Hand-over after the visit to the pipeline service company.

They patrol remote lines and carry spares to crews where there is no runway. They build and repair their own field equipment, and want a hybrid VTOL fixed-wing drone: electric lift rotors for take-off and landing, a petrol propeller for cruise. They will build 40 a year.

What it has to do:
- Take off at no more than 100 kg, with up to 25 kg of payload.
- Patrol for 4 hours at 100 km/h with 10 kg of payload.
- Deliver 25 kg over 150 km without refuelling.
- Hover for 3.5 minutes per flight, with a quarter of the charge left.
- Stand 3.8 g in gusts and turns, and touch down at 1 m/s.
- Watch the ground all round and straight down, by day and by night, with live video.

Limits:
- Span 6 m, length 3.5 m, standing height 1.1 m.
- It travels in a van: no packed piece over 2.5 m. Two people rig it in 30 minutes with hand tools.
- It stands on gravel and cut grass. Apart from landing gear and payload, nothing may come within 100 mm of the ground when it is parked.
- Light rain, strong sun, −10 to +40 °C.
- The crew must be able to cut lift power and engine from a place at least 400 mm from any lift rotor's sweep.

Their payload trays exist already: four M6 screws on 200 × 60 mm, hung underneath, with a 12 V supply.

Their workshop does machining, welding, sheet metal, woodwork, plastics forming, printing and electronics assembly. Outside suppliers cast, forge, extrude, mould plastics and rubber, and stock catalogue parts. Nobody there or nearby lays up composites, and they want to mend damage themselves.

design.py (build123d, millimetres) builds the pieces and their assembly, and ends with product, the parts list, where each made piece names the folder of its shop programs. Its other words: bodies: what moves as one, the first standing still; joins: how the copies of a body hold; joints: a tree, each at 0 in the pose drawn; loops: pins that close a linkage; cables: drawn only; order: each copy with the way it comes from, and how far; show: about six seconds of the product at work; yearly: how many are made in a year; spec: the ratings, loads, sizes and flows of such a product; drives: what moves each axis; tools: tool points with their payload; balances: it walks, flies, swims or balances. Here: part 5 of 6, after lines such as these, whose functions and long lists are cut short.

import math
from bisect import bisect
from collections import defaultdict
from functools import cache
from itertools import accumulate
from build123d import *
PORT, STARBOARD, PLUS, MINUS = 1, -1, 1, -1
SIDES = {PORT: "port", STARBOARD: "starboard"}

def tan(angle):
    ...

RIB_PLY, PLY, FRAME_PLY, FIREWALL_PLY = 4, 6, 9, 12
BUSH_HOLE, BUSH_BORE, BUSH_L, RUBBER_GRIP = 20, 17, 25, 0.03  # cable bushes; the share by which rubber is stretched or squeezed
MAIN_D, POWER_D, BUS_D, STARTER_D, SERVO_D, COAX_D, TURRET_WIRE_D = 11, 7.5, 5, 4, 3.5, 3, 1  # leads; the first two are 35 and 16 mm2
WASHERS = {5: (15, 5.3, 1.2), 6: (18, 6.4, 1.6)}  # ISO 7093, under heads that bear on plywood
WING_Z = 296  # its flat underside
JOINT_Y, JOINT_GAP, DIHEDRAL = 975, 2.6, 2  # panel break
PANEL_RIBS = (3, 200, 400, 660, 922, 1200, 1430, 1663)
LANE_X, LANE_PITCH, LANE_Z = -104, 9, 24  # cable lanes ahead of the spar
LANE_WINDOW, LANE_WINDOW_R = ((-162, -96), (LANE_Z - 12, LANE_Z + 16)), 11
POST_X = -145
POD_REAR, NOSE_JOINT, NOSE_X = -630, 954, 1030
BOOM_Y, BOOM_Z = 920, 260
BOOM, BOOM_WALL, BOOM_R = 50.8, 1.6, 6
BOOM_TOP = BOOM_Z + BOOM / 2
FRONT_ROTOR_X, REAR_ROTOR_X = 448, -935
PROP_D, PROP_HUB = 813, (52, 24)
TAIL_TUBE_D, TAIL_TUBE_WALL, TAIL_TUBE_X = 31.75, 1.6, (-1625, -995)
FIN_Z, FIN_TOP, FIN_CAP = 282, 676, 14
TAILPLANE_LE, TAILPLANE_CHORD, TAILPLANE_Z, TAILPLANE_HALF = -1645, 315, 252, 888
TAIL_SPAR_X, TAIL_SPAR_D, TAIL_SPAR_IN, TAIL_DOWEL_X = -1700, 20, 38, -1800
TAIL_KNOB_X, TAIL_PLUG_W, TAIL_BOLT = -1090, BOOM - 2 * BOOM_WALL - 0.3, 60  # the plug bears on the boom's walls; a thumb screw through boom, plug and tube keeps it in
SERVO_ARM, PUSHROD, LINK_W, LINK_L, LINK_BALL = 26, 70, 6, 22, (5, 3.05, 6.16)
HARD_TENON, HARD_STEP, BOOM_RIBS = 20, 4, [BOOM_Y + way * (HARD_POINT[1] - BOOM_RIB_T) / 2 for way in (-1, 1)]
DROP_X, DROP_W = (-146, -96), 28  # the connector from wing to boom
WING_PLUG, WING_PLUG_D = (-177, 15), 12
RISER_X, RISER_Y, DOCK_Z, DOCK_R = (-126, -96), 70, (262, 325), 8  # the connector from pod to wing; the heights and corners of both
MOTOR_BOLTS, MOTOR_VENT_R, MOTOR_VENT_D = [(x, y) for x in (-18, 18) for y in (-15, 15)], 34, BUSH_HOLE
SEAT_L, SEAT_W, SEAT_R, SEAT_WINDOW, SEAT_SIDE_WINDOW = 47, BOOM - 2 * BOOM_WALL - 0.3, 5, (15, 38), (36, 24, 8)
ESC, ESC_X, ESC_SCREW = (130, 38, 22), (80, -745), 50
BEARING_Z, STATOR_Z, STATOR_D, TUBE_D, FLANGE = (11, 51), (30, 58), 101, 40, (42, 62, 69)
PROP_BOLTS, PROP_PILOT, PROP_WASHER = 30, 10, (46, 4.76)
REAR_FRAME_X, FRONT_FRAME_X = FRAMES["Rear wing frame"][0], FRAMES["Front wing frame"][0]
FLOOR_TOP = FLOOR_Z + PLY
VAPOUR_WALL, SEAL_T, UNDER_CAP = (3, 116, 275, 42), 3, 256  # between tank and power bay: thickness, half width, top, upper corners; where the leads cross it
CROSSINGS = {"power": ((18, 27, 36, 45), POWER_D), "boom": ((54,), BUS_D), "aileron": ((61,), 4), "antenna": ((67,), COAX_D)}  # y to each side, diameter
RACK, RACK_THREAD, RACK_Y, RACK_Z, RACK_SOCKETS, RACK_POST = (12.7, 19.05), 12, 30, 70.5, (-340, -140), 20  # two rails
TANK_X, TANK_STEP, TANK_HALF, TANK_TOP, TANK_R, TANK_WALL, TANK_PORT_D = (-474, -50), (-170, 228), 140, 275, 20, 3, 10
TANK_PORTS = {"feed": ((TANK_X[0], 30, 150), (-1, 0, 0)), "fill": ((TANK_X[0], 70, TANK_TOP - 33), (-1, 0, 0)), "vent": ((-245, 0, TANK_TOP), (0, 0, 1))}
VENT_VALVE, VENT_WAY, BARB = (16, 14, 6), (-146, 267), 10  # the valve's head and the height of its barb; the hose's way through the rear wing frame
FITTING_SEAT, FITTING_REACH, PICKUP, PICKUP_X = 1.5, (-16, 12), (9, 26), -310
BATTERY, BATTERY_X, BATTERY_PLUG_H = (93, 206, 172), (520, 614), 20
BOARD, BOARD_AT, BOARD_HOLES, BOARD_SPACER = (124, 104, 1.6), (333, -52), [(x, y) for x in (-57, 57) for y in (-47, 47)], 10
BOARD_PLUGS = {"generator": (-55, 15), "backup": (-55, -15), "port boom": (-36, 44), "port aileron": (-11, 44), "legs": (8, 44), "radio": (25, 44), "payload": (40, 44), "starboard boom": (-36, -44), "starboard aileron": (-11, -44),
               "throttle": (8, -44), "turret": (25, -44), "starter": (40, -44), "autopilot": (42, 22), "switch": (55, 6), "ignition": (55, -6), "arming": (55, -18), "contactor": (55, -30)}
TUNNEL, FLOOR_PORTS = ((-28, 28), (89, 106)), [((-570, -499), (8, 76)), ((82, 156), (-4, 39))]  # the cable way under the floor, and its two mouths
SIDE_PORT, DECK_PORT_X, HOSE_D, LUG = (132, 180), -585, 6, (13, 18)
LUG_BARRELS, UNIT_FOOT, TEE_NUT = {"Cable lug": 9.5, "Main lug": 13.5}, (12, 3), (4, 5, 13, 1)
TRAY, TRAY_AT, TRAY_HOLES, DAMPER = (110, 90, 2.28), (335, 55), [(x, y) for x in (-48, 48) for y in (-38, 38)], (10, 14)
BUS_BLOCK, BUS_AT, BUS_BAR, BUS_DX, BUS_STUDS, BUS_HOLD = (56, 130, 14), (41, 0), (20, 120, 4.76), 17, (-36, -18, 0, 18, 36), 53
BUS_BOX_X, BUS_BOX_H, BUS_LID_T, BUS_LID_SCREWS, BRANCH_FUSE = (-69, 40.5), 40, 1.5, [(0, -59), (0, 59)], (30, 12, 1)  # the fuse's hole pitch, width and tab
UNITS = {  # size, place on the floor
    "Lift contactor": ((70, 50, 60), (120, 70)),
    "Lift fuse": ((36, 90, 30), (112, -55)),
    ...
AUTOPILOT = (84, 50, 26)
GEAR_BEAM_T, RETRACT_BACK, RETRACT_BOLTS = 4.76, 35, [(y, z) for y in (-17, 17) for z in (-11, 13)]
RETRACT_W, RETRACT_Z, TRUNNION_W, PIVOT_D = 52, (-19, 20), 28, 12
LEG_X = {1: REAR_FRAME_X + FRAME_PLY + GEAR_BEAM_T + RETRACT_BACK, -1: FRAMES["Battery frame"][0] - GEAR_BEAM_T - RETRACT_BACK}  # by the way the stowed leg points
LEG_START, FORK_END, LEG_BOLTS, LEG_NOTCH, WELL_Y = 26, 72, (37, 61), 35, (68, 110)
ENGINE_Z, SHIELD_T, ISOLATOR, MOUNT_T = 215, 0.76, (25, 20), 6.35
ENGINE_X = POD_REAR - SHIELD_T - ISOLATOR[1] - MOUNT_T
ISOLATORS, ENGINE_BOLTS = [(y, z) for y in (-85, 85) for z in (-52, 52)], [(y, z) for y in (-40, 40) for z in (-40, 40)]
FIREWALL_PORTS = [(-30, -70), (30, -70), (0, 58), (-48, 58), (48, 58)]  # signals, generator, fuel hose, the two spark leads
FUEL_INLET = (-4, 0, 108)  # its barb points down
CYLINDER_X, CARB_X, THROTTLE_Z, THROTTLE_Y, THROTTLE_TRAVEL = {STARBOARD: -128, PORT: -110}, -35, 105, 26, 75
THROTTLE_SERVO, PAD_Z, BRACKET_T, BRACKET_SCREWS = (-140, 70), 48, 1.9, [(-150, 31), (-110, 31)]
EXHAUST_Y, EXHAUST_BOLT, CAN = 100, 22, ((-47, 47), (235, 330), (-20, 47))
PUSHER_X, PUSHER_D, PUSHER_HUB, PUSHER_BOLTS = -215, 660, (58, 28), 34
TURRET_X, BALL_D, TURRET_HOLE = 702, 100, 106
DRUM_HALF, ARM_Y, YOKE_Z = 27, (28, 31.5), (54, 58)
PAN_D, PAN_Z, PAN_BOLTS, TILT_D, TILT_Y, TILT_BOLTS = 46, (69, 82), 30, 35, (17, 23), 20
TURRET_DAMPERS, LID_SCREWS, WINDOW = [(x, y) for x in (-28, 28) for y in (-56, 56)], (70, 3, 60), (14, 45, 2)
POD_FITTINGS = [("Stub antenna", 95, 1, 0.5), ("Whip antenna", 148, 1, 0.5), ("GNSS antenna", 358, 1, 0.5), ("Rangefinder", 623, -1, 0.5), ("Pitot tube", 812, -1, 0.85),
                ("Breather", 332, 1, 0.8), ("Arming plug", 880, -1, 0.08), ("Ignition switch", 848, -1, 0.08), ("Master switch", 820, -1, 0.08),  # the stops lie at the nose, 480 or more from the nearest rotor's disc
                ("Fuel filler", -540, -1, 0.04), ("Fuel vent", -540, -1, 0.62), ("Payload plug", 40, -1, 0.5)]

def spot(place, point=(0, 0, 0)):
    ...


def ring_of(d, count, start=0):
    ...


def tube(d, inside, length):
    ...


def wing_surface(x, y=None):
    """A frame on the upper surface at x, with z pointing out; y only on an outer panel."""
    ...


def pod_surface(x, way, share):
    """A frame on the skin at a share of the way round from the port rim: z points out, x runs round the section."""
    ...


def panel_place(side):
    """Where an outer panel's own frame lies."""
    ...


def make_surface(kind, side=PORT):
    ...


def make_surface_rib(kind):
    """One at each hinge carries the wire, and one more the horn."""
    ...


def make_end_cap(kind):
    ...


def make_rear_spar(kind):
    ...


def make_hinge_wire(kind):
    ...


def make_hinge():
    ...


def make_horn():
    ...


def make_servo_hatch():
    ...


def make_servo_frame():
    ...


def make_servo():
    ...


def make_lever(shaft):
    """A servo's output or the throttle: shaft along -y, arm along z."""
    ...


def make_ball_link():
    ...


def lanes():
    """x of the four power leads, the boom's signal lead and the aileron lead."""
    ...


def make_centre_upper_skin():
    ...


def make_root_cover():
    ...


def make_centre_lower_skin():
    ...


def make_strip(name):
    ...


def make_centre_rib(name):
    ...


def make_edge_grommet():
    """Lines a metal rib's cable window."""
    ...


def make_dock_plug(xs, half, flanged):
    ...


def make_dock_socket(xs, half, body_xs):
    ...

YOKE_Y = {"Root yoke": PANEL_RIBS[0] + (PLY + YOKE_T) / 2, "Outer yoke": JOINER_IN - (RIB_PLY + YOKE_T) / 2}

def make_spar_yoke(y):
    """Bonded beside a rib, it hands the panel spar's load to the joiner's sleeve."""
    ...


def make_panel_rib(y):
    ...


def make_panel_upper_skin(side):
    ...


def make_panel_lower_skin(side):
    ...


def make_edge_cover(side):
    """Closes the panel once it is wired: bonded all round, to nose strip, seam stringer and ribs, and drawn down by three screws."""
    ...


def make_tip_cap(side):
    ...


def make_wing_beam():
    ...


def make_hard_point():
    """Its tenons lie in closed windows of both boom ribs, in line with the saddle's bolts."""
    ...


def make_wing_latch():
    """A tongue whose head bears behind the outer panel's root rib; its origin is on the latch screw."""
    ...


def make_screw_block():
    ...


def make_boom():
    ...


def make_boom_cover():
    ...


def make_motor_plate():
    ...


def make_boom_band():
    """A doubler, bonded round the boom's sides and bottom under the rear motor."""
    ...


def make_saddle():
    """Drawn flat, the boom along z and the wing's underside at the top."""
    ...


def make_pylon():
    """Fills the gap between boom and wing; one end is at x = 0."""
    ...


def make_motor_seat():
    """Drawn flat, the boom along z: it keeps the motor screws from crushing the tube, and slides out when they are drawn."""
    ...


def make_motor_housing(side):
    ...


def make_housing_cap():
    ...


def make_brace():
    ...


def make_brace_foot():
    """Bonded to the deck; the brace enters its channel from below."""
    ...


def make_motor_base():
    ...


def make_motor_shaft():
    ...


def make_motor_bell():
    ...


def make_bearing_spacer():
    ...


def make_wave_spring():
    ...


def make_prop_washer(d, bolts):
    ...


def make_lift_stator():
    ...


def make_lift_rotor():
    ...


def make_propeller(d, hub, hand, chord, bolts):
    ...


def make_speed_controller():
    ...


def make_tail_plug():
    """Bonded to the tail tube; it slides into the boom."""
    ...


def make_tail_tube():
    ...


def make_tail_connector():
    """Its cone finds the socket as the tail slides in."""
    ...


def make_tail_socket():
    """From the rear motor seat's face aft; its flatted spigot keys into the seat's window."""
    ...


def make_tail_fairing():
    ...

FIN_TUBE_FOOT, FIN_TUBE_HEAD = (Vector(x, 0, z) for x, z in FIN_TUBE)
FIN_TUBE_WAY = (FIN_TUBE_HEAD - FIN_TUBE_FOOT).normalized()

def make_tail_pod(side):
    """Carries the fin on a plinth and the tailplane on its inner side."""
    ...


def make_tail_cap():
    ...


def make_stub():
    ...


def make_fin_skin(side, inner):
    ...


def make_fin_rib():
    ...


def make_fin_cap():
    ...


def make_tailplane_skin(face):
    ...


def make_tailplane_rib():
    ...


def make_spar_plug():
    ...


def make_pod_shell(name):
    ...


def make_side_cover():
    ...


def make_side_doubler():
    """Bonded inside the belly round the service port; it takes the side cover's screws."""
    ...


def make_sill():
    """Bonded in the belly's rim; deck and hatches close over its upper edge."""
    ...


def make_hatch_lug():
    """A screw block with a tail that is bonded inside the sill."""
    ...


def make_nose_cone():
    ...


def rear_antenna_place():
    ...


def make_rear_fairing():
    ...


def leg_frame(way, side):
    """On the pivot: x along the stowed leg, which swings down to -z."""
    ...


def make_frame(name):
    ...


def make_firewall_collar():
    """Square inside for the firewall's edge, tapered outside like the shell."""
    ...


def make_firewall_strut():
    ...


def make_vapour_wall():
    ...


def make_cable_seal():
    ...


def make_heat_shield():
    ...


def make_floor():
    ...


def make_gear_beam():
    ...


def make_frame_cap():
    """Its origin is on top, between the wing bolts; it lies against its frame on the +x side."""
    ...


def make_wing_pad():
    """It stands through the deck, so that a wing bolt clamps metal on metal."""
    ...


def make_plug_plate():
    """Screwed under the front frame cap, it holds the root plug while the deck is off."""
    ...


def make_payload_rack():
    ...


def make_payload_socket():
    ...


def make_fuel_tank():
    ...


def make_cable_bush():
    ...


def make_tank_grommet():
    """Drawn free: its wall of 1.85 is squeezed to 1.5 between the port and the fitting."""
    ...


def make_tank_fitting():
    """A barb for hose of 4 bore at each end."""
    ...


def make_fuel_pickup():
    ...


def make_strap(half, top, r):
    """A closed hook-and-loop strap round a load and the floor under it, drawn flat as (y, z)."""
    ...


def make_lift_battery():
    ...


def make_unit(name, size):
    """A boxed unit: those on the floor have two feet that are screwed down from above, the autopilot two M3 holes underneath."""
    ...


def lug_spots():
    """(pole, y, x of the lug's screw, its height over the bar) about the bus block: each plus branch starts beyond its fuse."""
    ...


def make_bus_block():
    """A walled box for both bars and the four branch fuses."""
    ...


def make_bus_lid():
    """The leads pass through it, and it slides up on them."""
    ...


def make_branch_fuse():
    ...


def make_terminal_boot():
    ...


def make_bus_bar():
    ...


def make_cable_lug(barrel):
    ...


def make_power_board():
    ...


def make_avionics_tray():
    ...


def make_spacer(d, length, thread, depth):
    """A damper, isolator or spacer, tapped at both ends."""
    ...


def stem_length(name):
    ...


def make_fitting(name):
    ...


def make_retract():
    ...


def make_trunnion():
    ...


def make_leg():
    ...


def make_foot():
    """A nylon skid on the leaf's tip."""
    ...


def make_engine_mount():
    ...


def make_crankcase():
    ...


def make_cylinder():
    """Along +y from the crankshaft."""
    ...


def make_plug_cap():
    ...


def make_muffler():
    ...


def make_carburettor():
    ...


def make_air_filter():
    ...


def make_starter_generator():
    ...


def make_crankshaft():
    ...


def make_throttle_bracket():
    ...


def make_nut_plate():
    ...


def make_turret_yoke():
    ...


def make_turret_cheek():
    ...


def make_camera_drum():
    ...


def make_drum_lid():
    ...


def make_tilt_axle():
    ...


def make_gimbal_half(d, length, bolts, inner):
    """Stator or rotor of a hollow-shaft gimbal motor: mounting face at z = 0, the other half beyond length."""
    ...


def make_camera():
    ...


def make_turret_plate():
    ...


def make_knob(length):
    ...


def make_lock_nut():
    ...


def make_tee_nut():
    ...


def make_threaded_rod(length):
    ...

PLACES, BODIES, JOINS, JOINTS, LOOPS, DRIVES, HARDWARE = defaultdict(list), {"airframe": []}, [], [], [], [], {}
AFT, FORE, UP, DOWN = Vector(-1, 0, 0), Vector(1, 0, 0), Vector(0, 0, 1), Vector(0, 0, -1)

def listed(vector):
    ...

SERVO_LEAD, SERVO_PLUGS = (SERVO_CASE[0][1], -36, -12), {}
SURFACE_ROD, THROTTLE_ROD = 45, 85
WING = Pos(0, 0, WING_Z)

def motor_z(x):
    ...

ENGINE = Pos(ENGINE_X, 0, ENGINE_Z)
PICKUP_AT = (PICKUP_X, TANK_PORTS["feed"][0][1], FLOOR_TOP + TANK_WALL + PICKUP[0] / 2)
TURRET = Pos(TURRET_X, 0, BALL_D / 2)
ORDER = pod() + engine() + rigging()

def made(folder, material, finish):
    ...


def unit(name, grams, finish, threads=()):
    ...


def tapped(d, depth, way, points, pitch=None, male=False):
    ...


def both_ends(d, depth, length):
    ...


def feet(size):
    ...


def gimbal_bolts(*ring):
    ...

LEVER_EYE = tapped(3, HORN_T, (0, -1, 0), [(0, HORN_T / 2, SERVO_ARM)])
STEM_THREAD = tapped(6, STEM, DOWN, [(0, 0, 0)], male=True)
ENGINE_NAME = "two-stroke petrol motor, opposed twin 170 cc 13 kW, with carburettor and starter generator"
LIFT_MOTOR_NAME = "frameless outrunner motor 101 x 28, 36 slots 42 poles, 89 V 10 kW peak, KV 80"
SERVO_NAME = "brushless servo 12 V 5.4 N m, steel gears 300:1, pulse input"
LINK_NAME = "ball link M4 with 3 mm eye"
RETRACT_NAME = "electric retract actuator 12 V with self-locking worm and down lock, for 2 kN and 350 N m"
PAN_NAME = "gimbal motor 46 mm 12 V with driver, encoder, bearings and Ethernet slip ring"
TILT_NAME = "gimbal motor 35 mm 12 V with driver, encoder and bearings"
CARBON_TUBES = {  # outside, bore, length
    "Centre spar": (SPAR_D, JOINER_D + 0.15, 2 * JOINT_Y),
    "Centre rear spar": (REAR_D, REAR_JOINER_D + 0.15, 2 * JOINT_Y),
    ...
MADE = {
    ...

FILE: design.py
    "Aileron rib": made("aileron_rib", "PA12", "white plastic"),
    "Elevator rib": made("elevator_rib", "PA12", "white plastic"),
    "Rudder rib": made("rudder_rib", "PA12", "white plastic"),
    "Short stringer": made("short_stringer", "spruce", "spruce"),
    "Panel stringer": made("panel_stringer", "spruce", "spruce"),
    "Seam stringer": made("seam_stringer", "spruce", "spruce"),
    "Panel nose strip": made("panel_nose_strip", "spruce", "spruce"),
    "Centre stringer": made("centre_stringer", "spruce", "spruce"),
    "Centre nose strip": made("centre_nose_strip", "spruce", "spruce"),
    "Centre rear strip": made("centre_rear_strip", "spruce", "spruce"),
    "Tailplane nose strip": made("tailplane_nose_strip", "spruce", "spruce"),
    "Fin nose strip": made("fin_nose_strip", "spruce", "spruce"),
    "Boom cover": made("boom_cover", "aluminium 5052-H32", "white paint"),
    "Boom band": made("boom_band", "aluminium 5052-H32", "white paint"),
    "Motor plate": made("motor_plate", "aluminium 6061-T6", "black anodise"),
    "Foot": made("foot", "PA12", "dark grey plastic"),
    "Firewall collar": made("firewall_collar", "PA12", "white plastic"),
    "Firewall strut": made("firewall_strut", "aluminium 6061-T6", "aluminium"),
    "Sill": made("sill", "plywood", "plywood"),
    "Hatch lug": made("hatch_lug", "PA12", "white plastic"),
    "Side cover": made("side_cover", "PA12", "white paint"),
    "Vapour wall": made("vapour_wall", "plywood", "plywood"),
    "Cable seal": made("cable_seal", "rubber NBR", "black rubber"),
    "Wing pad": made("wing_pad", "aluminium 6061-T6", "aluminium"),
    "Plug plate": made("plug_plate", "aluminium 6061-T6", "aluminium"),
    "Bus lid": made("bus_lid", "ASA", "black plastic"),
    "Side doubler": made("side_doubler", "PA12", "white plastic"),
}
BOUGHT = {
    "Crankcase": unit(ENGINE_NAME, 1500, "aluminium", tapped(6, 12, AFT, [(0, y, z) for y, z in ENGINE_BOLTS]) + tapped(4, 10, DOWN, [(x, y, PAD_Z) for x, y in BRACKET_SCREWS])),
    "Crankshaft": unit(ENGINE_NAME, 1150, "steel", tapped(5, 16, FORE, [(PUSHER_X, y, z) for y, z in ring_of(PUSHER_BOLTS, 6)])),
    "Cylinder": unit(ENGINE_NAME, 720, "#55585c paint", tapped(5, 12, UP, [(x, EXHAUST_Y, -44) for x in (-EXHAUST_BOLT, EXHAUST_BOLT)])),
    "Carburettor": unit(ENGINE_NAME, 220, "aluminium"),
    "Starter generator": unit(ENGINE_NAME, 850, "black paint"),
    "Throttle lever": unit(ENGINE_NAME, 15, "brass", LEVER_EYE),
    "Plug cap": unit("shielded spark plug cap", 35, "black rubber"),
    "Muffler": unit("canister muffler with header for an 85 cc cylinder", 330, "#77706c paint"),
    "Air filter": unit("clamp-on cone air filter 40 mm", 70, "#8c1418 plastic"),
    "Isolator": unit("rubber-metal buffer 25 x 20, M6 both ends", 28, "black plastic", both_ends(6, 8, ISOLATOR[1])),
    "Pusher propeller": unit("carbon pusher propeller 26 x 16", 230, "#2b2c33 plastic"),
    "Lift propeller CCW": unit("carbon lift propeller 32 x 13 CCW", 190, "#2b2c33 plastic"),
    "Lift propeller CW": unit("carbon lift propeller 32 x 13 CW", 190, "#2b2c33 plastic"),
    "Lift stator": unit(LIFT_MOTOR_NAME, 1050, "copper"),
    "Lift rotor": unit(LIFT_MOTOR_NAME, 390, "steel"),
    "Motor bearing outer ring": {"bought": "BEARING 6002"},  # sealed, with C3 clearance
    "Motor bearing inner ring": {"bought": "BEARING 6002"},
    "Lock nut": unit("self-locking bearing nut GUK M15x1", 13, "steel", tapped(15, 8.5, DOWN, [(0, 0, 0)], 1)),
    "Speed controller": unit("potted motor controller 24S 200 A with isolated pulse input and plugged flying leads", 240, "black anodise", tapped(5, 10, DOWN, [(-ESC_SCREW, 0, 0), (ESC_SCREW, 0, 0)])),
    "Thumb screw": unit("knurled thumb screw M5x7 with locking patch", 12, "black plastic", tapped(5, 7, DOWN, [(0, 0, 0)], male=True)),
    "Servo": unit(SERVO_NAME, 78, "black anodise"),
    "Servo arm": unit(SERVO_NAME, 6, "black anodise", LEVER_EYE),
    "Link ball": unit(LINK_NAME, 0.6, "brass"),
    "Cable bush": unit("rubber cable grommet 20 x 17", 3, "black rubber") | {"material": "rubber"},
    "Ball link": unit(LINK_NAME, 3, "black plastic", tapped(4, 13, AFT, [(LINK_L, 0, 0)])),
    "Pushrod": {"bought": f"ROD M4x{SURFACE_ROD}"},
    "Throttle rod": {"bought": f"ROD M4x{THROTTLE_ROD}"},
    "Retract": unit(RETRACT_NAME, 280, "black anodise", tapped(5, 14, FORE, [(-RETRACT_BACK, y, z) for y, z in RETRACT_BOLTS])),
    "Retract trunnion": unit(RETRACT_NAME, 190, "aluminium", tapped(5, 9.2, (0, 1, 0), [(x, -TRUNNION_W / 2, 0) for x in LEG_BOLTS])),
    "Lift contactor": unit("sealed DC contactor 500 A 900 V, 12 V coil, with precharge", 430, "black plastic"),
    "Lift fuse": unit("fuse 400 A 125 V DC in holder", 120, "black plastic"),
    "Starter fuse": unit("fuse 20 A 125 V DC in holder", 25, "black plastic"),
    "Generator regulator": unit("rectifier regulator 12 V 300 W, with starter driver 89 V 1 kW for 5 s", 300, "aluminium"),
    "Backup battery": unit("LiFePO4 battery 12.8 V 2.2 Ah 30 A with protection, thermistor and switch input", 260, "blue plastic"),
    "Data link": unit("data link radio 12 V 6 W, 20 Mbit/s, Ethernet and serial ports", 130, "aluminium"),
    "Ignition box": unit("twin capacitor ignition 12 V", 170, "aluminium"),
    "GNSS receiver": unit("dual-antenna RTK receiver 5 V", 55, "dark grey plastic"),
    "Autopilot": unit("flight controller board 5 V 8 W in its case, with three inertial units, barometer and compass", 110, "#d9660f plastic", feet(AUTOPILOT)),
    "Lift battery": unit("lithium polymer pack 12S 44.4 V 20 Ah 25C with protection, thermistor, isolated CAN telemetry and 500 A plug", 5300, "dark grey plastic"),
    "Tank strap": unit("hook-and-loop webbing strap 25 mm", 30, "black fabric") | {"material": "fabric"},
    "Battery strap": unit("hook-and-loop webbing strap 25 mm", 25, "black fabric") | {"material": "fabric"},
    "Tank grommet": unit("FKM tank grommet for a 10 mm hole", 1, "black rubber") | {"material": "rubber"},
    "Tank fitting": unit("push-in tank fitting, 4 mm barbs with hose clips", 8, "brass"),
    "Fuel pickup": unit("weighted sintered fuel filter, 4 mm barb with hose clip", 9, "brass"),
    "Cable lug": unit("crimp ring lug 16 mm2 M6, 90 degrees", 9, "tin"),
    "Main lug": unit("crimp ring lug 35 mm2 M6, 90 degrees", 18, "tin"),
    "Edge grommet": unit("rubber edge grommet 66 x 28", 3, "black rubber") | {"material": "rubber"},
    "Tee nut": unit("pronged tee nut M3 x 5", 1.3, "zinc steel", tapped(3, TEE_NUT[1] + TEE_NUT[3], DOWN, [(0, 0, TEE_NUT[1])])),
    "Large washer M5": unit("large washer ISO 7093 M5", 1.4, "zinc steel"),
    "Large washer M6": unit("large washer ISO 7093 M6", 2.8, "zinc steel"),
    "Root plug": unit("floating blind-mate plug, 8 poles 150 A, 18 poles 10 A, 2 coaxial", 160, "black plastic"),
    "Root socket": unit("blind-mate socket, 8 poles 150 A, 18 poles 10 A, 2 coaxial", 180, "black plastic"),
    "Boom plug": unit("floating blind-mate plug, 4 poles 150 A, 6 poles 10 A, terminals screwed from below", 65, "black plastic"),
    "Boom socket": unit("blind-mate socket, 4 poles 150 A, 6 poles 10 A", 65, "black plastic"),
    "Damper": unit("vibration damper 10 x 14, M3 both ends", 3, "black plastic", both_ends(3, 5.5, DAMPER[1])),
    "Board spacer": unit("spacer M3 x 10, tapped through", 1.4, "brass", tapped(3, BOARD_SPACER, UP, [(0, 0, 0)])),
    "Payload socket": unit("hexagon spacer M6 x 20, male and female", 12, "stainless steel", tapped(6, 10, DOWN, [(0, 0, 0)], male=True) + tapped(6, 12, DOWN, [(0, 0, RACK_POST)])),
    "Stub antenna": unit("helical antenna, M6 stem with SMA plug", 25, "black plastic", STEM_THREAD),
    "GNSS antenna": unit("helical GNSS antenna, M6 stem", 30, "black plastic", STEM_THREAD),
    "Whip antenna": unit("whip antenna, M6 stem", 35, "black plastic", STEM_THREAD),
    "Wing antenna": unit("control link stub antenna, M6 stem", 12, "black plastic", STEM_THREAD),
    "Rangefinder": unit("laser rangefinder 5 V, M6 stem", 15, "black plastic", STEM_THREAD),
    "Pitot tube": unit("pitot-static probe with sensor, M6 stem", 25, "dark grey plastic", STEM_THREAD),
    "Arming plug": unit("arming socket with plug, M6 stem", 20, "red plastic", STEM_THREAD),
    "Ignition switch": unit("sealed toggle switch 12 V 5 A, M6 stem", 5, "steel", STEM_THREAD),
    "Master switch": unit("sealed toggle switch 12 V 5 A, M6 stem", 5, "steel", STEM_THREAD),
    "Fuel filler": unit("self-closing fuel filler valve, M6 stem, 4 mm barb with hose clip", 14, "aluminium", STEM_THREAD),
    "Fuel vent": unit("fuel vent mast, M6 stem, 4 mm barb with hose clip", 4, "aluminium", STEM_THREAD),
    "Wing socket": unit("blind-mate socket, 4 poles 5 A", 6, "black plastic"),
    "Wing plug": unit("blind-mate plug, 4 poles 5 A", 6, "black plastic"),
    "Tail connector": unit("floating blind-mate plug with guide cone, 6 poles 10 A", 15, "black plastic"),
    "Pan stator": unit(PAN_NAME, 55, "black anodise", gimbal_bolts(PAN_BOLTS, 4, 45)),
    "Pan rotor": unit(PAN_NAME, 40, "black anodise", gimbal_bolts(PAN_BOLTS, 4, 45)),
    "Tilt stator": unit(TILT_NAME, 20, "black anodise", gimbal_bolts(TILT_BOLTS, 3, 90)),
    "Tilt rotor": unit(TILT_NAME, 18, "black anodise", gimbal_bolts(TILT_BOLTS, 3, -90)),
    "Tilt bearing outer ring": {"bought": "BEARING 688"},
    "Tilt bearing inner ring": {"bought": "BEARING 688"},
    "Camera": unit("colour and infrared camera block 12 V 3 W with inertial unit and Ethernet video", 60, "black plastic"),
    "Camera window": unit("glass window 14 x 2", 0.8, "clear") | {"material": "glass"},
    "Wave spring": unit("wave spring for a 32 bearing, free height 3.5, 60 N at 2", 0.8, "steel") | {"flexible": True},
    "Tail socket": unit("blind-mate socket with guide cone, 6 poles 10 A", 16, "black plastic"),
    "Tail screw": unit(f"knurled thumb screw M5x{TAIL_BOLT}", 20, "black plastic", tapped(5, TAIL_BOLT, DOWN, [(0, 0, 0)], male=True)),
    "Infrared window": unit("germanium window 14 x 2, 8 to 14 um", 1.6, "#3a3d44 paint"),
    "Branch fuse": unit("bolt-down fuse 125 A 125 V DC, M6", 12, "grey plastic"),
    "Terminal boot": unit("rubber terminal boot for an M8 stud", 4, "red rubber") | {"material": "rubber"},
    "Vent valve": unit("push-in float and rollover vent valve for petrol, 4 mm barb with hose clip", 10, "aluminium"),
    "Payload plug": unit("sealed round socket 12 V 5 A, M6 stem", 9, "black plastic", STEM_THREAD),
    "Breather": unit("membrane breather, M6 stem", 1, "white plastic", STEM_THREAD),
    "Tailplane dowel": {"bought": "ISO2338 8x24"},
    "Insert M4": {"bought": "INSERT M4x6"},
    "Thin nut M6": {"bought": "ISO4035 M6"},
    "Lock nut M3": {"bought": "ISO10511 M3"},
    "Lock nut M5": {"bought": "ISO7040 M5"},
    "Lock nut M6": {"bought": "ISO7040 M6"},
    **{name: unit(f"carbon fibre tube {d:g} x {inside:.0f} x {length:.0f}", round(1.55e-3 * math.pi / 4 * (d * d - inside**2) * length), "#1c1c1e plastic") for name, (d, inside, length) in CARBON_TUBES.items()},
    **{name: {"bought": code} for name, code in HARDWARE.items()},
}


# ---- Cables
def lead(d, colour, *corners, body="airframe"):
    """A cable along straight runs, with a bend of three diameters' radius or more at each corner."""
    points = [Vector(p) for p in corners]
    ways = [(b - a).normalized() for a, b in zip(points, points[1:])]
    through = [(points[0], ways[0])]
    room = [(b - a).length * (0.49 if 0 < k < len(ways) - 1 else 0.9) for k, (a, b) in enumerate(zip(points, points[1:]))]
    for k, (p, into, out) in enumerate(zip(points[1:], ways, ways[1:])):
        reach = min(3.2 * d * max(tan(into.get_angle(out) / 2), 0.5), *room[k:k + 2])
        through += [(p - into * reach, into), (p + out * reach, out)]
    return {"d": d, "finish": f"{colour} rubber", "through": [[body, listed(p), listed(way)] for p, way in [*through, (points[-1], ways[-1])]]}


def riser(x, y, z, top):
    return [(x, y, z), (x, y, top)]


def from_board(name, top):
    """Up from a plug on the power board."""
    x, y = BOARD_PLUGS[name]
    return riser(BOARD_AT[0] + x, BOARD_AT[1] + y, FLOOR_TOP + BOARD_SPACER + BOARD[2] + 6, top)


def from_unit(name, dx, dy, top, terminal=0):
    (_, _, high), (x, y) = UNITS[name]
    return riser(x + dx, y + dy, FLOOR_TOP + high + terminal, top)


def from_lug(pole, y, top):
    x, tab = next(row[2:] for row in lug_spots() if row[:2] == (pole, y))
    return riser(BUS_AT[0] + x - pole * LUG[0], y, FLOOR_TOP + BUS_BLOCK[2] + BUS_BAR[2] + tab + LUG[1], top)


def from_stud(pole, top):
    """A ring terminal under one of a bar's screws."""
    return riser(BUS_AT[0] - pole * BUS_DX, BUS_STUDS[0], FLOOR_TOP + BUS_BLOCK[2] + BUS_BAR[2] + 5 - (pole == PLUS), top)


def from_autopilot(dy, top):
    return riser(TRAY_AT[0] + AUTOPILOT[0] / 2 - 11, TRAY_AT[1] + dy, FLOOR_TOP + DAMPER[1] + TRAY[2] + AUTOPILOT[2] + 5, top)


def from_fitting(name, reach, place=None):
    place = place or pod_surface(*next(row[1:] for row in POD_FITTINGS if row[0] == name))
    return [spot(place, (0, 0, -stem_length(name) - run)) for run in (0, reach)]


def from_servo(name):
    return [spot(SERVO_PLUGS[name]), spot(SERVO_PLUGS[name], (20, 0, 0))]


def from_tank(name, reach):
    """From a fitting's outer barb, or from its inner one if reach is negative."""
    point, way = map(Vector, TANK_PORTS[name])
    tip = point + way * (FITTING_SEAT + FITTING_REACH[reach > 0])
    return [tip, tip + way * reach]


def to_root_plug(y):
    """Through the seal in the vapour wall, and up into the plug's front face."""
    return [(FRONT_FRAME_X - 19, y, UNDER_CAP), (RISER_X[1] + 10, y, DOCK_Z[0] + 6), (RISER_X[1], y, DOCK_Z[0] + 6)]


def signal_way(name, side):
    """Between fuse and contactor, and out to a lead's own hole in the seal."""
    y = CROSSINGS[name][0][0]
    return [(125, side * (y - 28), UNDER_CAP), (85, side * y, UNDER_CAP), *to_root_plug(side * y)]


def from_root_socket(x, side):
    return (x, side * (RISER_Y + 2), WING_WAY)


def on_engine(*points):
    return [spot(ENGINE, p) for p in points]


POLE_COLOUR = {PLUS: "red", MINUS: "black"}
WING_WAY, OVER_UNITS, OVER_PACKS, UNDER_FLOOR = WING_Z + LANE_Z, 200, 321, sum(TUNNEL[1]) / 2
ESC_Z = BOOM_TOP - BOOM_WALL - ESC[2] / 2


def lift_supply():
    pack = lambda k, y: [(BATTERY_X[k] - 30, out, FLOOR_TOP + BATTERY[2] + 7) for out in (math.copysign(30, y), y)]
    fuse, contactor = (lambda dy, top, name=name: from_unit(name, 0, dy * UNITS[name][0][1] / 4, top, 12) for name in ("Lift fuse", "Lift contactor"))
    return [
        lead(MAIN_D, "red", *pack(0, -77), (400, -77, 295), (300, -77, 262), *fuse(-1, 262)[::-1]),
        lead(MAIN_D, "red", *pack(0, 76), *pack(1, 76)[::-1]),
        lead(MAIN_D, "black", *pack(1, -86), (420, -86, 297), (340, -40, 310), (200, 0, 285), *from_lug(MINUS, 0, 285)[::-1]),
        lead(MAIN_D, "red", *fuse(1, 240), *contactor(1, 240)[::-1]),
        lead(MAIN_D, "red", *contactor(-1, 276), *from_lug(PLUS, 0, 276)[::-1]),
        lead(STARTER_D, "red", *from_stud(PLUS, 178), *from_unit("Starter fuse", -14, 4, 178)[::-1]),
        lead(STARTER_D, "red", *from_unit("Starter fuse", 11, -4, 180, 5), (85, -59, 180), (140, -59, 180), *from_unit("Generator regulator", -30, -7, 180)[::-1]),
        lead(STARTER_D, "black", *from_stud(MINUS, 180), (80, -51, 180), (140, -51, 180), *from_unit("Generator regulator", -30, 7, 180)[::-1]),
    ]


def boom_cables(side):
    y, socket_y, title, cables = side * BOOM_Y, side * (BOOM_Y - DROP_W / 2 - 2), SIDES[side], []
    for k, (pole, stud, way, esc_x) in enumerate([(PLUS, 36, 1, ESC_X[0]), (MINUS, 36, 1, ESC_X[0]), (PLUS, 18, -1, ESC_X[1]), (MINUS, 18, -1, ESC_X[1])]):
        x, row, drop, colour = lanes()[k], side * (stud + 9 * (pole == MINUS)), y - side * pole * 6, POLE_COLOUR[pole]
        start, over_lid = from_lug(pole, side * stud, FLOOR_TOP + BUS_BOX_H + 20)
        cables.append(lead(POWER_D, colour, start, over_lid, (max(start[0], -6), row, UNDER_CAP), *to_root_plug(row)))
        cables.append(lead(POWER_D, colour, from_root_socket(x, side), (x, socket_y, WING_WAY)))
        cables.append(lead(POWER_D, colour, (DROP_X[way > 0], drop, ESC_Z), (esc_x - way * ESC[0] / 2, drop, ESC_Z)))
    for esc_x, motor_x, way in zip(ESC_X, (FRONT_ROTOR_X, REAR_ROTOR_X), (1, -1)):
        end, vent = esc_x + way * ESC[0] / 2, motor_x - way * MOTOR_VENT_R
        for dx, dy in ring_of(BUSH_BORE - POWER_D - 0.6, 3):
            cables.append(lead(POWER_D, "black", (end, y + 2.5 * dy, ESC_Z), *riser(vent + way * dx, y + dy, BOOM_Z - 15 - dx, motor_z(motor_x) + STATOR_Z[0])))
        cables.append(lead(SERVO_D, "grey", (DROP_X[way > 0], y - 3, ESC_Z - 7), (esc_x - way * ESC[0] / 2, y - 3, ESC_Z - 7)))
    x, low = lanes()[4], BOOM_Z - 14
    cables.append(lead(BUS_D, "grey", *from_board(f"{title} boom", UNDER_CAP), *signal_way("boom", side)))
    cables.append(lead(BUS_D, "grey", from_root_socket(x, side), (x, socket_y, WING_WAY)))
    through_seat = [(REAR_ROTOR_X + 52, y + 14, low), (REAR_ROTOR_X + SEAT_L / 2, y + 2, low + 1), (REAR_ROTOR_X, y, BOOM_Z), (REAR_ROTOR_X - SEAT_L / 2 + 6, y, BOOM_Z)]
    cables.append(lead(BUS_D, "grey", (DROP_X[0], y + 3, ESC_Z - 7), (DROP_X[0] - 80, y + 14, low), *through_seat))
    return cables


def tail_cables(side):
    y, title = side * BOOM_Y, SIDES[side]
    rudder, elevator, way_in = from_servo(f"{title} rudder"), from_servo(f"{title} elevator"), TAIL_SPAR_X + 34
    beside = FIN_TUBE_FOOT + FIN_TUBE_WAY * (rudder[1].Z - FIN_TUBE_FOOT.Z) + Vector(0, y - side * 10, 0)
    over = TAILPLANE_Z + TAIL_SPAR_D / 2 + 2.5
    return [
        lead(SERVO_D, "grey", (TAIL_TUBE_X[1], y + side * 8, BOOM_Z + 4), *riser(way_in + 12, y, BOOM_Z + 4, FIN_Z + 24), beside + FORE * 16, beside + AFT * 8, rudder[0]),
        lead(SERVO_D, "grey", (TAIL_TUBE_X[1], y - side * 8, BOOM_Z - 4), (way_in, y, TAILPLANE_Z), (way_in, elevator[0].Y, TAILPLANE_Z), (TAIL_SPAR_X + 10, elevator[0].Y, over), (TAIL_SPAR_X - 12, elevator[0].Y, over), *elevator[::-1]),
    ]

def wing_cables(side):
    title, x, (plug_x, plug_z) = SIDES[side], lanes()[5], WING_PLUG
    on_panel = lambda x, y: spot(panel_place(side), (x, side * y, spot(wing_surface(-150, y + PLY / 2)).Z / 2))
    plug, servo_end = [(plug_x, side * (JOINT_Y + dy), WING_Z + plug_z) for dy in (-35, -20, 20, 45)], from_servo(f"{title} aileron")[0]
    post = from_fitting("", 14, WING * Pos(0, side * BOOM_Y, 0) * wing_surface(POST_X))
    return [
        lead(4, "grey", *from_board(f"{title} aileron", UNDER_CAP + 8), *signal_way("aileron", side)),
        lead(4, "grey", from_root_socket(x, side), (x, side * (BOOM_RIBS[0] + 14), WING_WAY), (plug_x + 8, side * (BOOM_Y - 8), WING_WAY - 5), *plug[:2]),
        lead(4, "grey", *plug[2:], *(on_panel(-150, y) for y in (150, *PANEL_RIBS[2:5], PANEL_RIBS[5] + 20)), *(servo_end + Vector(dx, 0, dz) for dx, dz in ((100, 14), (40, 27), (14, 27), (1, 0)))),
        lead(COAX_D, "black", *post, (x - 5, side * (BOOM_RIBS[0] + 12), WING_WAY + 9), from_root_socket(x - 5, side)),
        lead(COAX_D, "black", *from_unit("Data link", -26, side * 21, UNDER_CAP - 8), *signal_way("antenna", side)),
    ]


def through_tunnel(k):
    """Lane k from the rear mouth, under the tank, and up through the front mouth."""
    y, rear, front = 25 - 8 * k, FLOOR_PORTS[0][0][0] + 14 + 9 * k, FLOOR_PORTS[1][0][1] - 14 - 9 * k
    return [*riser(rear, 22, OVER_UNITS - 25, UNDER_FLOOR), (REAR_FRAME_X - 14, y - 3, UNDER_FLOOR), (60, y - 3, UNDER_FLOOR), *riser(front, 12, UNDER_FLOOR, OVER_UNITS - 7 * k)]


def engine_cables():
    (left, low), (right, _), *_, (spark, high) = FIREWALL_PORTS
    valve = Vector(TANK_PORTS["vent"][0]) + Vector(1 - VENT_VALVE[0] / 2 - BARB, 0, FITTING_SEAT + VENT_VALVE[2])
    gap, inside, box = 12, POD_REAR + 45 - ENGINE_X, lambda dy, top: from_unit("Ignition box", 24, dy, top, 5)
    cables = [
        lead(7, "orange", *on_engine((-181, right * 0.7, -43), (-165, right, low), (inside - 20, right, low)), (-555, 26, ENGINE_Z + low), (-555, 24, UNDER_FLOOR), *through_tunnel(0)[2:], *from_unit("Generator regulator", -30, 21, OVER_UNITS)[::-1]),
        lead(SERVO_D, "grey", *box(9, 176), *through_tunnel(2), *from_board("ignition", OVER_UNITS - 14)[::-1]),
        lead(COAX_D, "grey", *box(4, 190), *on_engine((inside - 8, left, -25), (inside - 8, left, low), (-150, left, low), (-150, left, -36))),
        lead(SERVO_D, "grey", *from_servo("throttle"), *on_engine((-85, -45, 72), (gap + 4, -22, 72), (gap + 4, left + 4, low), (inside - 5, left + 4, low), (inside - 5, 0, -30)), *through_tunnel(1), *from_board("throttle", OVER_UNITS - 7)[::-1]),
        lead(HOSE_D, "yellow", *from_tank("feed", 26), (-514, 0, ENGINE_Z + high), *on_engine(*riser(*FUEL_INLET[:2], high, FUEL_INLET[2] - BARB))),
        lead(HOSE_D, "yellow", *from_tank("feed", -30), Vector(PICKUP_AT) + AFT * 50, PICKUP_AT),
        lead(HOSE_D, "yellow", *from_tank("fill", 38), *from_fitting("Fuel filler", 36)[::-1]),
        lead(HOSE_D, "yellow", valve, valve + AFT * 30, (-385, -128, valve.Z), (-415, *VENT_WAY), (-518, *VENT_WAY), (-518, -80, 190), *from_fitting("Fuel vent", 30)[::-1]),
    ]
    for s in SIDES:
        to_cap = on_engine((inside + 10, s * spark, high), (gap, s * spark, high), (gap, s * (spark + 28), high + 28), (CYLINDER_X[s], s * 190, high + 28), (CYLINDER_X[s], s * 190, 34))
        cables.append(lead(BUS_D, "black", *box(s * 4 - 8, ENGINE_Z - 10), *to_cap))
    return cables


def avionics_cables():
    link = lambda start, name, top: [*start, *from_board(name, top)[::-1]]
    side_way = [(TURRET_X - 36, -SIDE_PORT[0] + 8, SIDE_PORT[1]), (490, -SIDE_PORT[0], SIDE_PORT[1]), (430, -SIDE_PORT[0], SIDE_PORT[1])]
    from_nose = lambda name, dz: [*from_fitting(name, 58), (770, 62, SIDE_PORT[1] + dz + 10), *((x, -y, z + dz) for x, y, z in side_way)]
    service_loop = [(DECK_PORT_X + 2, 60, 262), (DECK_PORT_X + 2, 60, 222), (DECK_PORT_X + 20, 10, 222)]  # the fairing lifts far enough to undo the antenna's plug
    gnss = lambda dy: from_unit("GNSS receiver", 11, dy, 215, 5)[::-1]
    cables = [
        lead(BUS_D, "red", *link(from_unit("Generator regulator", 30, 7, 185), "generator", 185)),
        lead(BUS_D, "red", *link(from_unit("Backup battery", 29, -4, 210, 5), "backup", 210)),
        lead(SERVO_D, "grey", *link(from_unit("Data link", 32, 7, 172), "radio", 172)),
        lead(SERVO_D, "grey", *link(from_autopilot(-12, 192), "autopilot", 192)),
        lead(SERVO_D, "red", *link(from_unit("Lift contactor", 29, 0, 222, -50), "contactor", 222)),
        lead(SERVO_D, "red", *link(from_nose("Arming plug", 6), "arming", SIDE_PORT[1] + 6)),
        lead(SERVO_D, "red", *link(from_nose("Ignition switch", 0), "switch", SIDE_PORT[1])),
        lead(SERVO_D, "red", *from_nose("Master switch", -6), *from_unit("Backup battery", 27, 7, 185, 5)[::-1]),
        lead(SERVO_D, "grey", *link(from_unit("Generator regulator", 30, -7, 176), "starter", 176)),
        lead(SERVO_D, "grey", *from_unit("Data link", 32, 21, 184), *from_autopilot(8, 184)[::-1]),
        lead(SERVO_D, "red", *link([*from_fitting("Payload plug", 36), *riser(120, 30, UNDER_FLOOR - 6, 212)], "payload", 212)),
        lead(BUS_D, "blue", *riser(TURRET_X, 3, BALL_D / 2 + PAN_Z[1], SIDE_PORT[1] - 12), *(Vector(p) + DOWN * 6 for p in side_way), (330, -115, 225), *from_unit("Data link", 22, -7, 225)[::-1]),
        lead(SERVO_D, "grey", *link([*riser(TURRET_X, 0, BALL_D / 2 + PAN_Z[1], SIDE_PORT[1] - 6), *side_way], "turret", SIDE_PORT[1])),
        lead(COAX_D, "grey", *from_fitting("Pitot tube", 50), (760, -60, SIDE_PORT[1] + 7), *(Vector(p) + UP * 7 for p in side_way), (420, -40, 205), *from_autopilot(-4, 205)[::-1]),
        lead(SERVO_D, "grey", *from_fitting("Rangefinder", 38), (480, 20, UNDER_FLOOR), (200, 22, UNDER_FLOOR), *riser(140, 26, UNDER_FLOOR, 206), *from_autopilot(4, 206)[::-1]),
        lead(SERVO_D, "grey", *from_autopilot(12, 215), *gnss(12)),
        lead(COAX_D, "black", *from_fitting("GNSS antenna", 20), (425, -12, 260), *gnss(-12)),
        lead(COAX_D, "black", *from_fitting("", 16, rear_antenna_place()), *riser(DECK_PORT_X + 2, 12, 318, 262), *service_loop, *through_tunnel(3), (240, 0, 179), (300, 0, 215), *gnss(0)),
        lead(COAX_D, "black", *from_fitting("Stub antenna", 24), (150, -14, 305), *from_unit("Data link", -12, -14, 290)[::-1]),
        lead(COAX_D, "black", *from_fitting("Whip antenna", 24), *from_unit("Data link", 4, 14, 295)[::-1]),
    ]
    gauge = lambda k, y: riser(BATTERY_X[k] - 30, y, FLOOR_TOP + BATTERY[2] + BATTERY_PLUG_H, OVER_PACKS)
    cables.append(lead(COAX_D, "grey", *gauge(1, 0), *gauge(0, 0)[::-1]))
    cables.append(lead(COAX_D, "grey", *gauge(0, 20), *from_autopilot(0, OVER_PACKS)[::-1]))
    for x, colour in ((-TURRET_WIRE_D * 0.55, "red"), (TURRET_WIRE_D * 0.55, "black")):
        down_the_arm = ((0, YOKE_Z[1]), (0, 51.5), (20, 51), (37, 48), (38, 0), (ARM_Y[0], 0))
        cables.append(lead(TURRET_WIRE_D, colour, *(spot(TURRET, (x, y, z)) for y, z in down_the_arm), body="turret yoke"))
        cables.append(lead(TURRET_WIRE_D, colour, spot(TURRET, (x, TILT_Y[0], 0)), spot(TURRET, (x, 12, 0)), body="turret drum"))
    for way in LEG_X:
        for s in SIDES:
            top = leg_frame(way, s) * Pos(-RETRACT_BACK / 2, 0, 22)
            y, x = 2 * s - 18, FLOOR_PORTS[1][0][0] + 16 + 4 * way
            to_mouth = [(spot(top).X + way * 70, y, UNDER_FLOOR + 3), (x - way * 50, y, UNDER_FLOOR + 3), *riser(x, 8 + 2 * s, UNDER_FLOOR + 3, 165)]
            cables.append(lead(COAX_D, "grey", *link([spot(top), spot(top, (10, 0, 9)), *to_mouth], "legs", 165)))
    return cables


def cables():
    return lift_supply() + engine_cables() + avionics_cables() + [cable for side in SIDES for cable in boom_cables(side) + wing_cables(side) + tail_cables(side)]


def copies(name, piece):
    return [place * piece for place in PLACES[name]]


if __name__ == "__main__":
    assembly = Compound(children=[
        *copies("Belly shell", make_pod_shell("Belly shell")),  # Belly shell
        *copies("Deck shell", make_pod_shell("Deck shell")),  # Deck shell
        *copies("Middle hatch", make_pod_shell("Middle hatch")),  # Middle hatch
        *copies("Nose hatch", make_pod_shell("Nose hatch")),  # Nose hatch
        *copies("Nose cone", make_nose_cone()),  # Nose cone
        *copies("Rear fairing", make_rear_fairing()),  # Rear fairing
        *copies("Firewall", make_frame("Firewall")),  # Firewall
        *copies("Rear wing frame", make_frame("Rear wing frame")),  # Rear wing frame
        *copies("Front wing frame", make_frame("Front wing frame")),  # Front wing frame
        *copies("Hatch frame", make_frame("Hatch frame")),  # Hatch frame
        *copies("Battery frame", make_frame("Battery frame")),  # Battery frame
        *copies("Nose frame", make_frame("Nose frame")),  # Nose frame
        *copies("Floor", make_floor()),  # Floor
        *copies("Heat shield", make_heat_shield()),  # Heat shield
        *copies("Gear beam", make_gear_beam()),  # Gear beam
        *copies("Frame cap", make_frame_cap()),  # Frame cap
        *copies("Payload rack", make_payload_rack()),  # Payload rack
        *copies("Avionics tray", make_avionics_tray()),  # Avionics tray
        *copies("Turret plate", make_turret_plate()),  # Turret plate
        *copies("Engine mount", make_engine_mount()),  # Engine mount
        *copies("Leg", make_leg()),  # Leg
        *copies("Fuel tank", make_fuel_tank()),  # Fuel tank
        *copies("Bus block", make_bus_block()),  # Bus block
        *copies("Bus bar", make_bus_bar()),  # Bus bar
        *copies("Power board", make_power_board()),  # Power board
        *copies("Nut plate", make_nut_plate()),  # Nut plate
        *copies("Throttle bracket", make_throttle_bracket()),  # Throttle bracket
        *copies("Pusher washer", make_prop_washer(PUSHER_HUB[0] - 4, ring_of(PUSHER_BOLTS, 6))),  # Pusher washer
        *copies("Turret yoke", make_turret_yoke()),  # Turret yoke
        *copies("Turret cheek", make_turret_cheek()),  # Turret cheek
        *copies("Camera drum", make_camera_drum()),  # Camera drum
        *copies("Drum lid", make_drum_lid()),  # Drum lid
        *copies("Tilt axle", make_tilt_axle()),  # Tilt axle
        *copies("Centre upper skin", make_centre_upper_skin()),  # Centre upper skin
        *copies("Centre lower skin", make_centre_lower_skin()),  # Centre lower skin
        *copies("Root cover", make_root_cover()),  # Root cover
        *copies("Root rib", make_centre_rib("Root rib")),  # Root rib
        *copies("Root yoke", make_spar_yoke(YOKE_Y["Root yoke"])),  # Root yoke
        *copies("Outer yoke", make_spar_yoke(YOKE_Y["Outer yoke"])),  # Outer yoke
        *copies("Centre rib", make_centre_rib("Centre rib")),  # Centre rib
        *copies("Boom rib", make_centre_rib("Boom rib")),  # Boom rib
        *copies("Wing beam", make_wing_beam()),  # Wing beam
        *copies("Hard point", make_hard_point()),  # Hard point
        *copies("Wing latch", make_wing_latch()),  # Wing latch
        *copies("Screw block", make_screw_block()),  # Screw block
        *copies("Panel rib A", make_panel_rib(PANEL_RIBS[0])),  # Panel rib A
        *copies("Panel rib B", make_panel_rib(PANEL_RIBS[1])),  # Panel rib B
        *copies("Panel rib C", make_panel_rib(PANEL_RIBS[2])),  # Panel rib C
        *copies("Panel rib D", make_panel_rib(PANEL_RIBS[3])),  # Panel rib D
        *copies("Panel rib E", make_panel_rib(PANEL_RIBS[4])),  # Panel rib E
        *copies("Panel rib F", make_panel_rib(PANEL_RIBS[5])),  # Panel rib F
        *copies("Panel rib G", make_panel_rib(PANEL_RIBS[6])),  # Panel rib G
        *copies("Panel rib H", make_panel_rib(PANEL_RIBS[7])),  # Panel rib H
        *copies("Port upper skin", make_panel_upper_skin(PORT)),  # Port upper skin
        *copies("Port lower skin", make_panel_lower_skin(PORT)),  # Port lower skin
        *copies("Port edge cover", make_edge_cover(PORT)),  # Port edge cover
        *copies("Port tip cap", make_tip_cap(PORT)),  # Port tip cap
        *copies("Port motor housing", make_motor_housing(PORT)),  # Port motor housing
        *copies("Port tail pod", make_tail_pod(PORT)),  # Port tail pod
        *copies("Port fin outer skin", make_fin_skin(PORT, False)),  # Port fin outer skin
        *copies("Port fin inner skin", make_fin_skin(PORT, True)),  # Port fin inner skin
        *copies("Port rudder", make_surface("Rudder", PORT)),  # Port rudder
        *copies("Starboard upper skin", make_panel_upper_skin(STARBOARD)),  # Starboard upper skin
        *copies("Starboard lower skin", make_panel_lower_skin(STARBOARD)),  # Starboard lower skin
        *copies("Starboard edge cover", make_edge_cover(STARBOARD)),  # Starboard edge cover
        *copies("Starboard tip cap", make_tip_cap(STARBOARD)),  # Starboard tip cap
        *copies("Starboard motor housing", make_motor_housing(STARBOARD)),  # Starboard motor housing
        *copies("Starboard tail pod", make_tail_pod(STARBOARD)),  # Starboard tail pod
        *copies("Starboard fin outer skin", make_fin_skin(STARBOARD, False)),  # Starboard fin outer skin
        *copies("Starboard fin inner skin", make_fin_skin(STARBOARD, True)),  # Starboard fin inner skin
        *copies("Starboard rudder", make_surface("Rudder", STARBOARD)),  # Starboard rudder
        *copies("Aileron", make_surface("Aileron")),  # Aileron
        *copies("Aileron end cap", make_end_cap("Aileron")),  # Aileron end cap
        *copies("Aileron spar", make_rear_spar("Aileron")),  # Aileron spar
        *copies("Aileron hinge wire", make_hinge_wire("Aileron")),  # Aileron hinge wire
        *copies("Elevator", make_surface("Elevator")),  # Elevator
        *copies("Elevator end cap", make_end_cap("Elevator")),  # Elevator end cap
        *copies("Elevator spar", make_rear_spar("Elevator")),  # Elevator spar
        *copies("Elevator hinge wire", make_hinge_wire("Elevator")),  # Elevator hinge wire
        *copies("Rudder end cap", make_end_cap("Rudder")),  # Rudder end cap
        *copies("Rudder spar", make_rear_spar("Rudder")),  # Rudder spar
        *copies("Rudder hinge wire", make_hinge_wire("Rudder")),  # Rudder hinge wire
        *copies("Hinge", make_hinge()),  # Hinge
        *copies("Horn", make_horn()),  # Horn
        *copies("Servo hatch", make_servo_hatch()),  # Servo hatch
        *copies("Servo frame", make_servo_frame()),  # Servo frame
        *copies("Boom", make_boom()),  # Boom
        *copies("Brace", make_brace()),  # Brace
        *copies("Brace foot", make_brace_foot()),  # Brace foot
        *copies("Saddle", make_saddle()),  # Saddle
        *copies("Pylon", make_pylon()),  # Pylon
        *copies("Motor seat", make_motor_seat()),  # Motor seat
        *copies("Housing cap", make_housing_cap()),  # Housing cap
        *copies("Motor base", make_motor_base()),  # Motor base
        *copies("Motor shaft", make_motor_shaft()),  # Motor shaft
        *copies("Motor bell", make_motor_bell()),  # Motor bell
        *copies("Bearing spacer", make_bearing_spacer()),  # Bearing spacer
        *copies("Propeller washer", make_prop_washer(PROP_WASHER[0], ring_of(PROP_BOLTS, 4, 45))),  # Propeller washer
        *copies("Tail tube", make_tail_tube()),  # Tail tube
        *copies("Tail plug", make_tail_plug()),  # Tail plug
        *copies("Tail boom fairing", make_tail_fairing()),  # Tail boom fairing
        *copies("Tail cap", make_tail_cap()),  # Tail cap
        *copies("Ventral stub", make_stub()),  # Ventral stub
        *copies("Fin rib", make_fin_rib()),  # Fin rib
        *copies("Fin cap", make_fin_cap()),  # Fin cap
        *copies("Tailplane upper skin", make_tailplane_skin(1)),  # Tailplane upper skin
        *copies("Tailplane lower skin", make_tailplane_skin(-1)),  # Tailplane lower skin
        *copies("Tailplane rib", make_tailplane_rib()),  # Tailplane rib
        *copies("Spar plug", make_spar_plug()),  # Spar plug
        *copies("Aileron rib", make_surface_rib("Aileron")),  # Aileron rib
        *copies("Elevator rib", make_surface_rib("Elevator")),  # Elevator rib
        *copies("Rudder rib", make_surface_rib("Rudder")),  # Rudder rib
        *copies("Short stringer", make_strip("Short stringer")),  # Short stringer
        *copies("Panel stringer", make_strip("Panel stringer")),  # Panel stringer
        *copies("Seam stringer", make_strip("Seam stringer")),  # Seam stringer
        *copies("Panel nose strip", make_strip("Panel nose strip")),  # Panel nose strip
        *copies("Centre stringer", make_strip("Centre stringer")),  # Centre stringer
        *copies("Centre nose strip", make_strip("Centre nose strip")),  # Centre nose strip
        *copies("Centre rear strip", make_strip("Centre rear strip")),  # Centre rear strip
        *copies("Tailplane nose strip", make_strip("Tailplane nose strip")),  # Tailplane nose strip
        *copies("Fin nose strip", make_strip("Fin nose strip")),  # Fin nose strip
        *copies("Boom cover", make_boom_cover()),  # Boom cover
        *copies("Boom band", make_boom_band()),  # Boom band
        *copies("Motor plate", make_motor_plate()),  # Motor plate
        *copies("Foot", make_foot()),  # Foot
        *copies("Firewall collar", make_firewall_collar()),  # Firewall collar
        *copies("Firewall strut", make_firewall_strut()),  # Firewall strut
        *copies("Sill", make_sill()),  # Sill
        *copies("Hatch lug", make_hatch_lug()),  # Hatch lug
        *copies("Side cover", make_side_cover()),  # Side cover
        *copies("Vapour wall", make_vapour_wall()),  # Vapour wall
        *copies("Cable seal", make_cable_seal()),  # Cable seal
        *copies("Wing pad", make_wing_pad()),  # Wing pad
        *copies("Plug plate", make_plug_plate()),  # Plug plate
        *copies("Bus lid", make_bus_lid()),  # Bus lid
        *copies("Side doubler", make_side_doubler()),  # Side doubler
        *copies("Centre spar", tube(*CARBON_TUBES["Centre spar"])),  # Centre spar
        *copies("Centre rear spar", tube(*CARBON_TUBES["Centre rear spar"])),  # Centre rear spar
        *copies("Joiner", tube(*CARBON_TUBES["Joiner"])),  # Joiner
        *copies("Rear joiner", tube(*CARBON_TUBES["Rear joiner"])),  # Rear joiner
        *copies("Joiner sleeve", tube(*CARBON_TUBES["Joiner sleeve"])),  # Joiner sleeve
        *copies("Rear joiner sleeve", tube(*CARBON_TUBES["Rear joiner sleeve"])),  # Rear joiner sleeve
        *copies("Panel spar", tube(*CARBON_TUBES["Panel spar"])),  # Panel spar
        *copies("Tip spar", tube(*CARBON_TUBES["Tip spar"])),  # Tip spar
        *copies("Tailplane spar", tube(*CARBON_TUBES["Tailplane spar"])),  # Tailplane spar
        *copies("Fin tube", tube(*CARBON_TUBES["Fin tube"])),  # Fin tube
        *copies("Longeron", tube(*CARBON_TUBES["Longeron"])),  # Longeron
        *copies("Crankcase", make_crankcase()),  # Crankcase
        *copies("Crankshaft", make_crankshaft()),  # Crankshaft
        *copies("Cylinder", make_cylinder()),  # Cylinder
        *copies("Carburettor", make_carburettor()),  # Carburettor
        *copies("Starter generator", make_starter_generator()),  # Starter generator
        *copies("Throttle lever", make_lever(THROTTLE_Y + 19)),  # Throttle lever
        *copies("Plug cap", make_plug_cap()),  # Plug cap
        *copies("Muffler", make_muffler()),  # Muffler
        *copies("Air filter", make_air_filter()),  # Air filter
        *copies("Isolator", make_spacer(*ISOLATOR, 6, 8)),  # Isolator
        *copies("Pusher propeller", make_propeller(PUSHER_D, PUSHER_HUB, 1, 66, ring_of(PUSHER_BOLTS, 6))),  # Pusher propeller
        *copies("Lift propeller CCW", make_propeller(PROP_D, PROP_HUB, 1, 76, ring_of(PROP_BOLTS, 4, 45))),  # Lift propeller CCW
        *copies("Lift propeller CW", make_propeller(PROP_D, PROP_HUB, -1, 76, ring_of(PROP_BOLTS, 4, 45))),  # Lift propeller CW
        *copies("Lift stator", make_lift_stator()),  # Lift stator
        *copies("Lift rotor", make_lift_rotor()),  # Lift rotor
        *copies("Motor bearing outer ring", tube(32, 20.5, 9)),  # Motor bearing outer ring
        *copies("Motor bearing inner ring", tube(20.4, 15, 9)),  # Motor bearing inner ring
        *copies("Lock nut", make_lock_nut()),  # Lock nut
        *copies("Speed controller", make_speed_controller()),  # Speed controller
        *copies("Thumb screw", make_knob(7)),  # Thumb screw
        *copies("Servo", make_servo()),  # Servo
        *copies("Servo arm", make_lever(12)),  # Servo arm
        *copies("Link ball", tube(*LINK_BALL)),  # Link ball
        *copies("Cable bush", make_cable_bush()),  # Cable bush
        *copies("Ball link", make_ball_link()),  # Ball link
        *copies("Pushrod", make_threaded_rod(SURFACE_ROD)),  # Pushrod
        *copies("Throttle rod", make_threaded_rod(THROTTLE_ROD)),  # Throttle rod
        *copies("Retract", make_retract()),  # Retract
        *copies("Retract trunnion", make_trunnion()),  # Retract trunnion
        *copies("Lift contactor", make_unit("Lift contactor", UNITS["Lift contactor"][0])),  # Lift contactor
        *copies("Lift fuse", make_unit("Lift fuse", UNITS["Lift fuse"][0])),  # Lift fuse
        *copies("Starter fuse", make_unit("Starter fuse", UNITS["Starter fuse"][0])),  # Starter fuse
        *copies("Generator regulator", make_unit("Generator regulator", UNITS["Generator regulator"][0])),  # Generator regulator
        *copies("Backup battery", make_unit("Backup battery", UNITS["Backup battery"][0])),  # Backup battery
        *copies("Data link", make_unit("Data link", UNITS["Data link"][0])),  # Data link
        *copies("Ignition box", make_unit("Ignition box", UNITS["Ignition box"][0])),  # Ignition box
        *copies("GNSS receiver", make_unit("GNSS receiver", UNITS["GNSS receiver"][0])),  # GNSS receiver
        *copies("Autopilot", make_unit("Autopilot", AUTOPILOT)),  # Autopilot
        *copies("Lift battery", make_lift_battery()),  # Lift battery
        *copies("Tank strap", make_strap(TANK_HALF, TANK_TOP, TANK_R)),  # Tank strap
        *copies("Battery strap", make_strap(BATTERY[1] / 2, FLOOR_TOP + BATTERY[2], 5)),  # Battery strap
        *copies("Tank grommet", make_tank_grommet()),  # Tank grommet
        *copies("Tank fitting", make_tank_fitting()),  # Tank fitting
        *copies("Fuel pickup", make_fuel_pickup()),  # Fuel pickup
        *copies("Cable lug", make_cable_lug(LUG_BARRELS["Cable lug"])),  # Cable lug
        *copies("Main lug", make_cable_lug(LUG_BARRELS["Main lug"])),  # Main lug
        *copies("Edge grommet", make_edge_grommet()),  # Edge grommet
        *copies("Tee nut", make_tee_nut()),  # Tee nut
        *copies("Large washer M5", tube(*WASHERS[5])),  # Large washer M5
        *copies("Large washer M6", tube(*WASHERS[6])),  # Large washer M6
        *copies("Root plug", make_dock_plug(RISER_X, RISER_Y, True)),  # Root plug
        *copies("Root socket", make_dock_socket(RISER_X, RISER_Y, (LANE_WINDOW[0][0] + 4, RISER_X[1]))),  # Root socket
        *copies("Boom plug", make_dock_plug(DROP_X, DROP_W / 2, False)),  # Boom plug
        *copies("Boom socket", make_dock_socket(DROP_X, DROP_W / 2, DROP_X)),  # Boom socket
        *copies("Damper", make_spacer(*DAMPER, 3, 5.5)),  # Damper
        *copies("Board spacer", tube(5.5, 3, BOARD_SPACER)),  # Board spacer
        *copies("Payload socket", make_payload_socket()),  # Payload socket
        *copies("Stub antenna", make_fitting("Stub antenna")),  # Stub antenna
        *copies("GNSS antenna", make_fitting("GNSS antenna")),  # GNSS antenna
        *copies("Whip antenna", make_fitting("Whip antenna")),  # Whip antenna
        *copies("Wing antenna", make_fitting("Wing antenna")),  # Wing antenna
        *copies("Rangefinder", make_fitting("Rangefinder")),  # Rangefinder
        *copies("Pitot tube", make_fitting("Pitot tube")),  # Pitot tube
        *copies("Arming plug", make_fitting("Arming plug")),  # Arming plug
        *copies("Ignition switch", make_fitting("Ignition switch")),  # Ignition switch
        *copies("Master switch", make_fitting("Master switch")),  # Master switch
        *copies("Fuel filler", make_fitting("Fuel filler")),  # Fuel filler
        *copies("Fuel vent", make_fitting("Fuel vent")),  # Fuel vent
        *copies("Wing socket", tube(WING_PLUG_D, 0, 20)),  # Wing socket
        *copies("Wing plug", tube(WING_PLUG_D, 0, 20)),  # Wing plug
        *copies("Tail connector", make_tail_connector()),  # Tail connector
        *copies("Pan stator", make_gimbal_half(PAN_D, PAN_Z[1] - PAN_Z[0] - 0.1, ring_of(PAN_BOLTS, 4, 45), True)),  # Pan stator
        *copies("Pan rotor", make_gimbal_half(PAN_D, PAN_Z[0] - YOKE_Z[1], ring_of(PAN_BOLTS, 4, 45), False)),  # Pan rotor
        *copies("Tilt stator", make_gimbal_half(TILT_D, ARM_Y[0] - TILT_Y[1] - 0.1, ring_of(TILT_BOLTS, 3, 90), True)),  # Tilt stator
        *copies("Tilt rotor", make_gimbal_half(TILT_D, TILT_Y[1] - TILT_Y[0], ring_of(TILT_BOLTS, 3, -90), False)),  # Tilt rotor
        *copies("Tilt bearing outer ring", tube(16, 10.7, 5)),  # Tilt bearing outer ring
        *copies("Tilt bearing inner ring", tube(10.6, 8, 5)),  # Tilt bearing inner ring
        *copies("Camera", make_camera()),  # Camera
        *copies("Camera window", tube(WINDOW[0], 0, WINDOW[2])),  # Camera window
        *copies("Wave spring", make_wave_spring()),  # Wave spring
        *copies("Tail socket", make_tail_socket()),  # Tail socket
        *copies("Tail screw", make_knob(TAIL_BOLT)),  # Tail screw
        *copies("Infrared window", tube(WINDOW[0], 0, WINDOW[2])),  # Infrared window
        *copies("Branch fuse", make_branch_fuse()),  # Branch fuse
        *copies("Terminal boot", make_terminal_boot()),  # Terminal boot
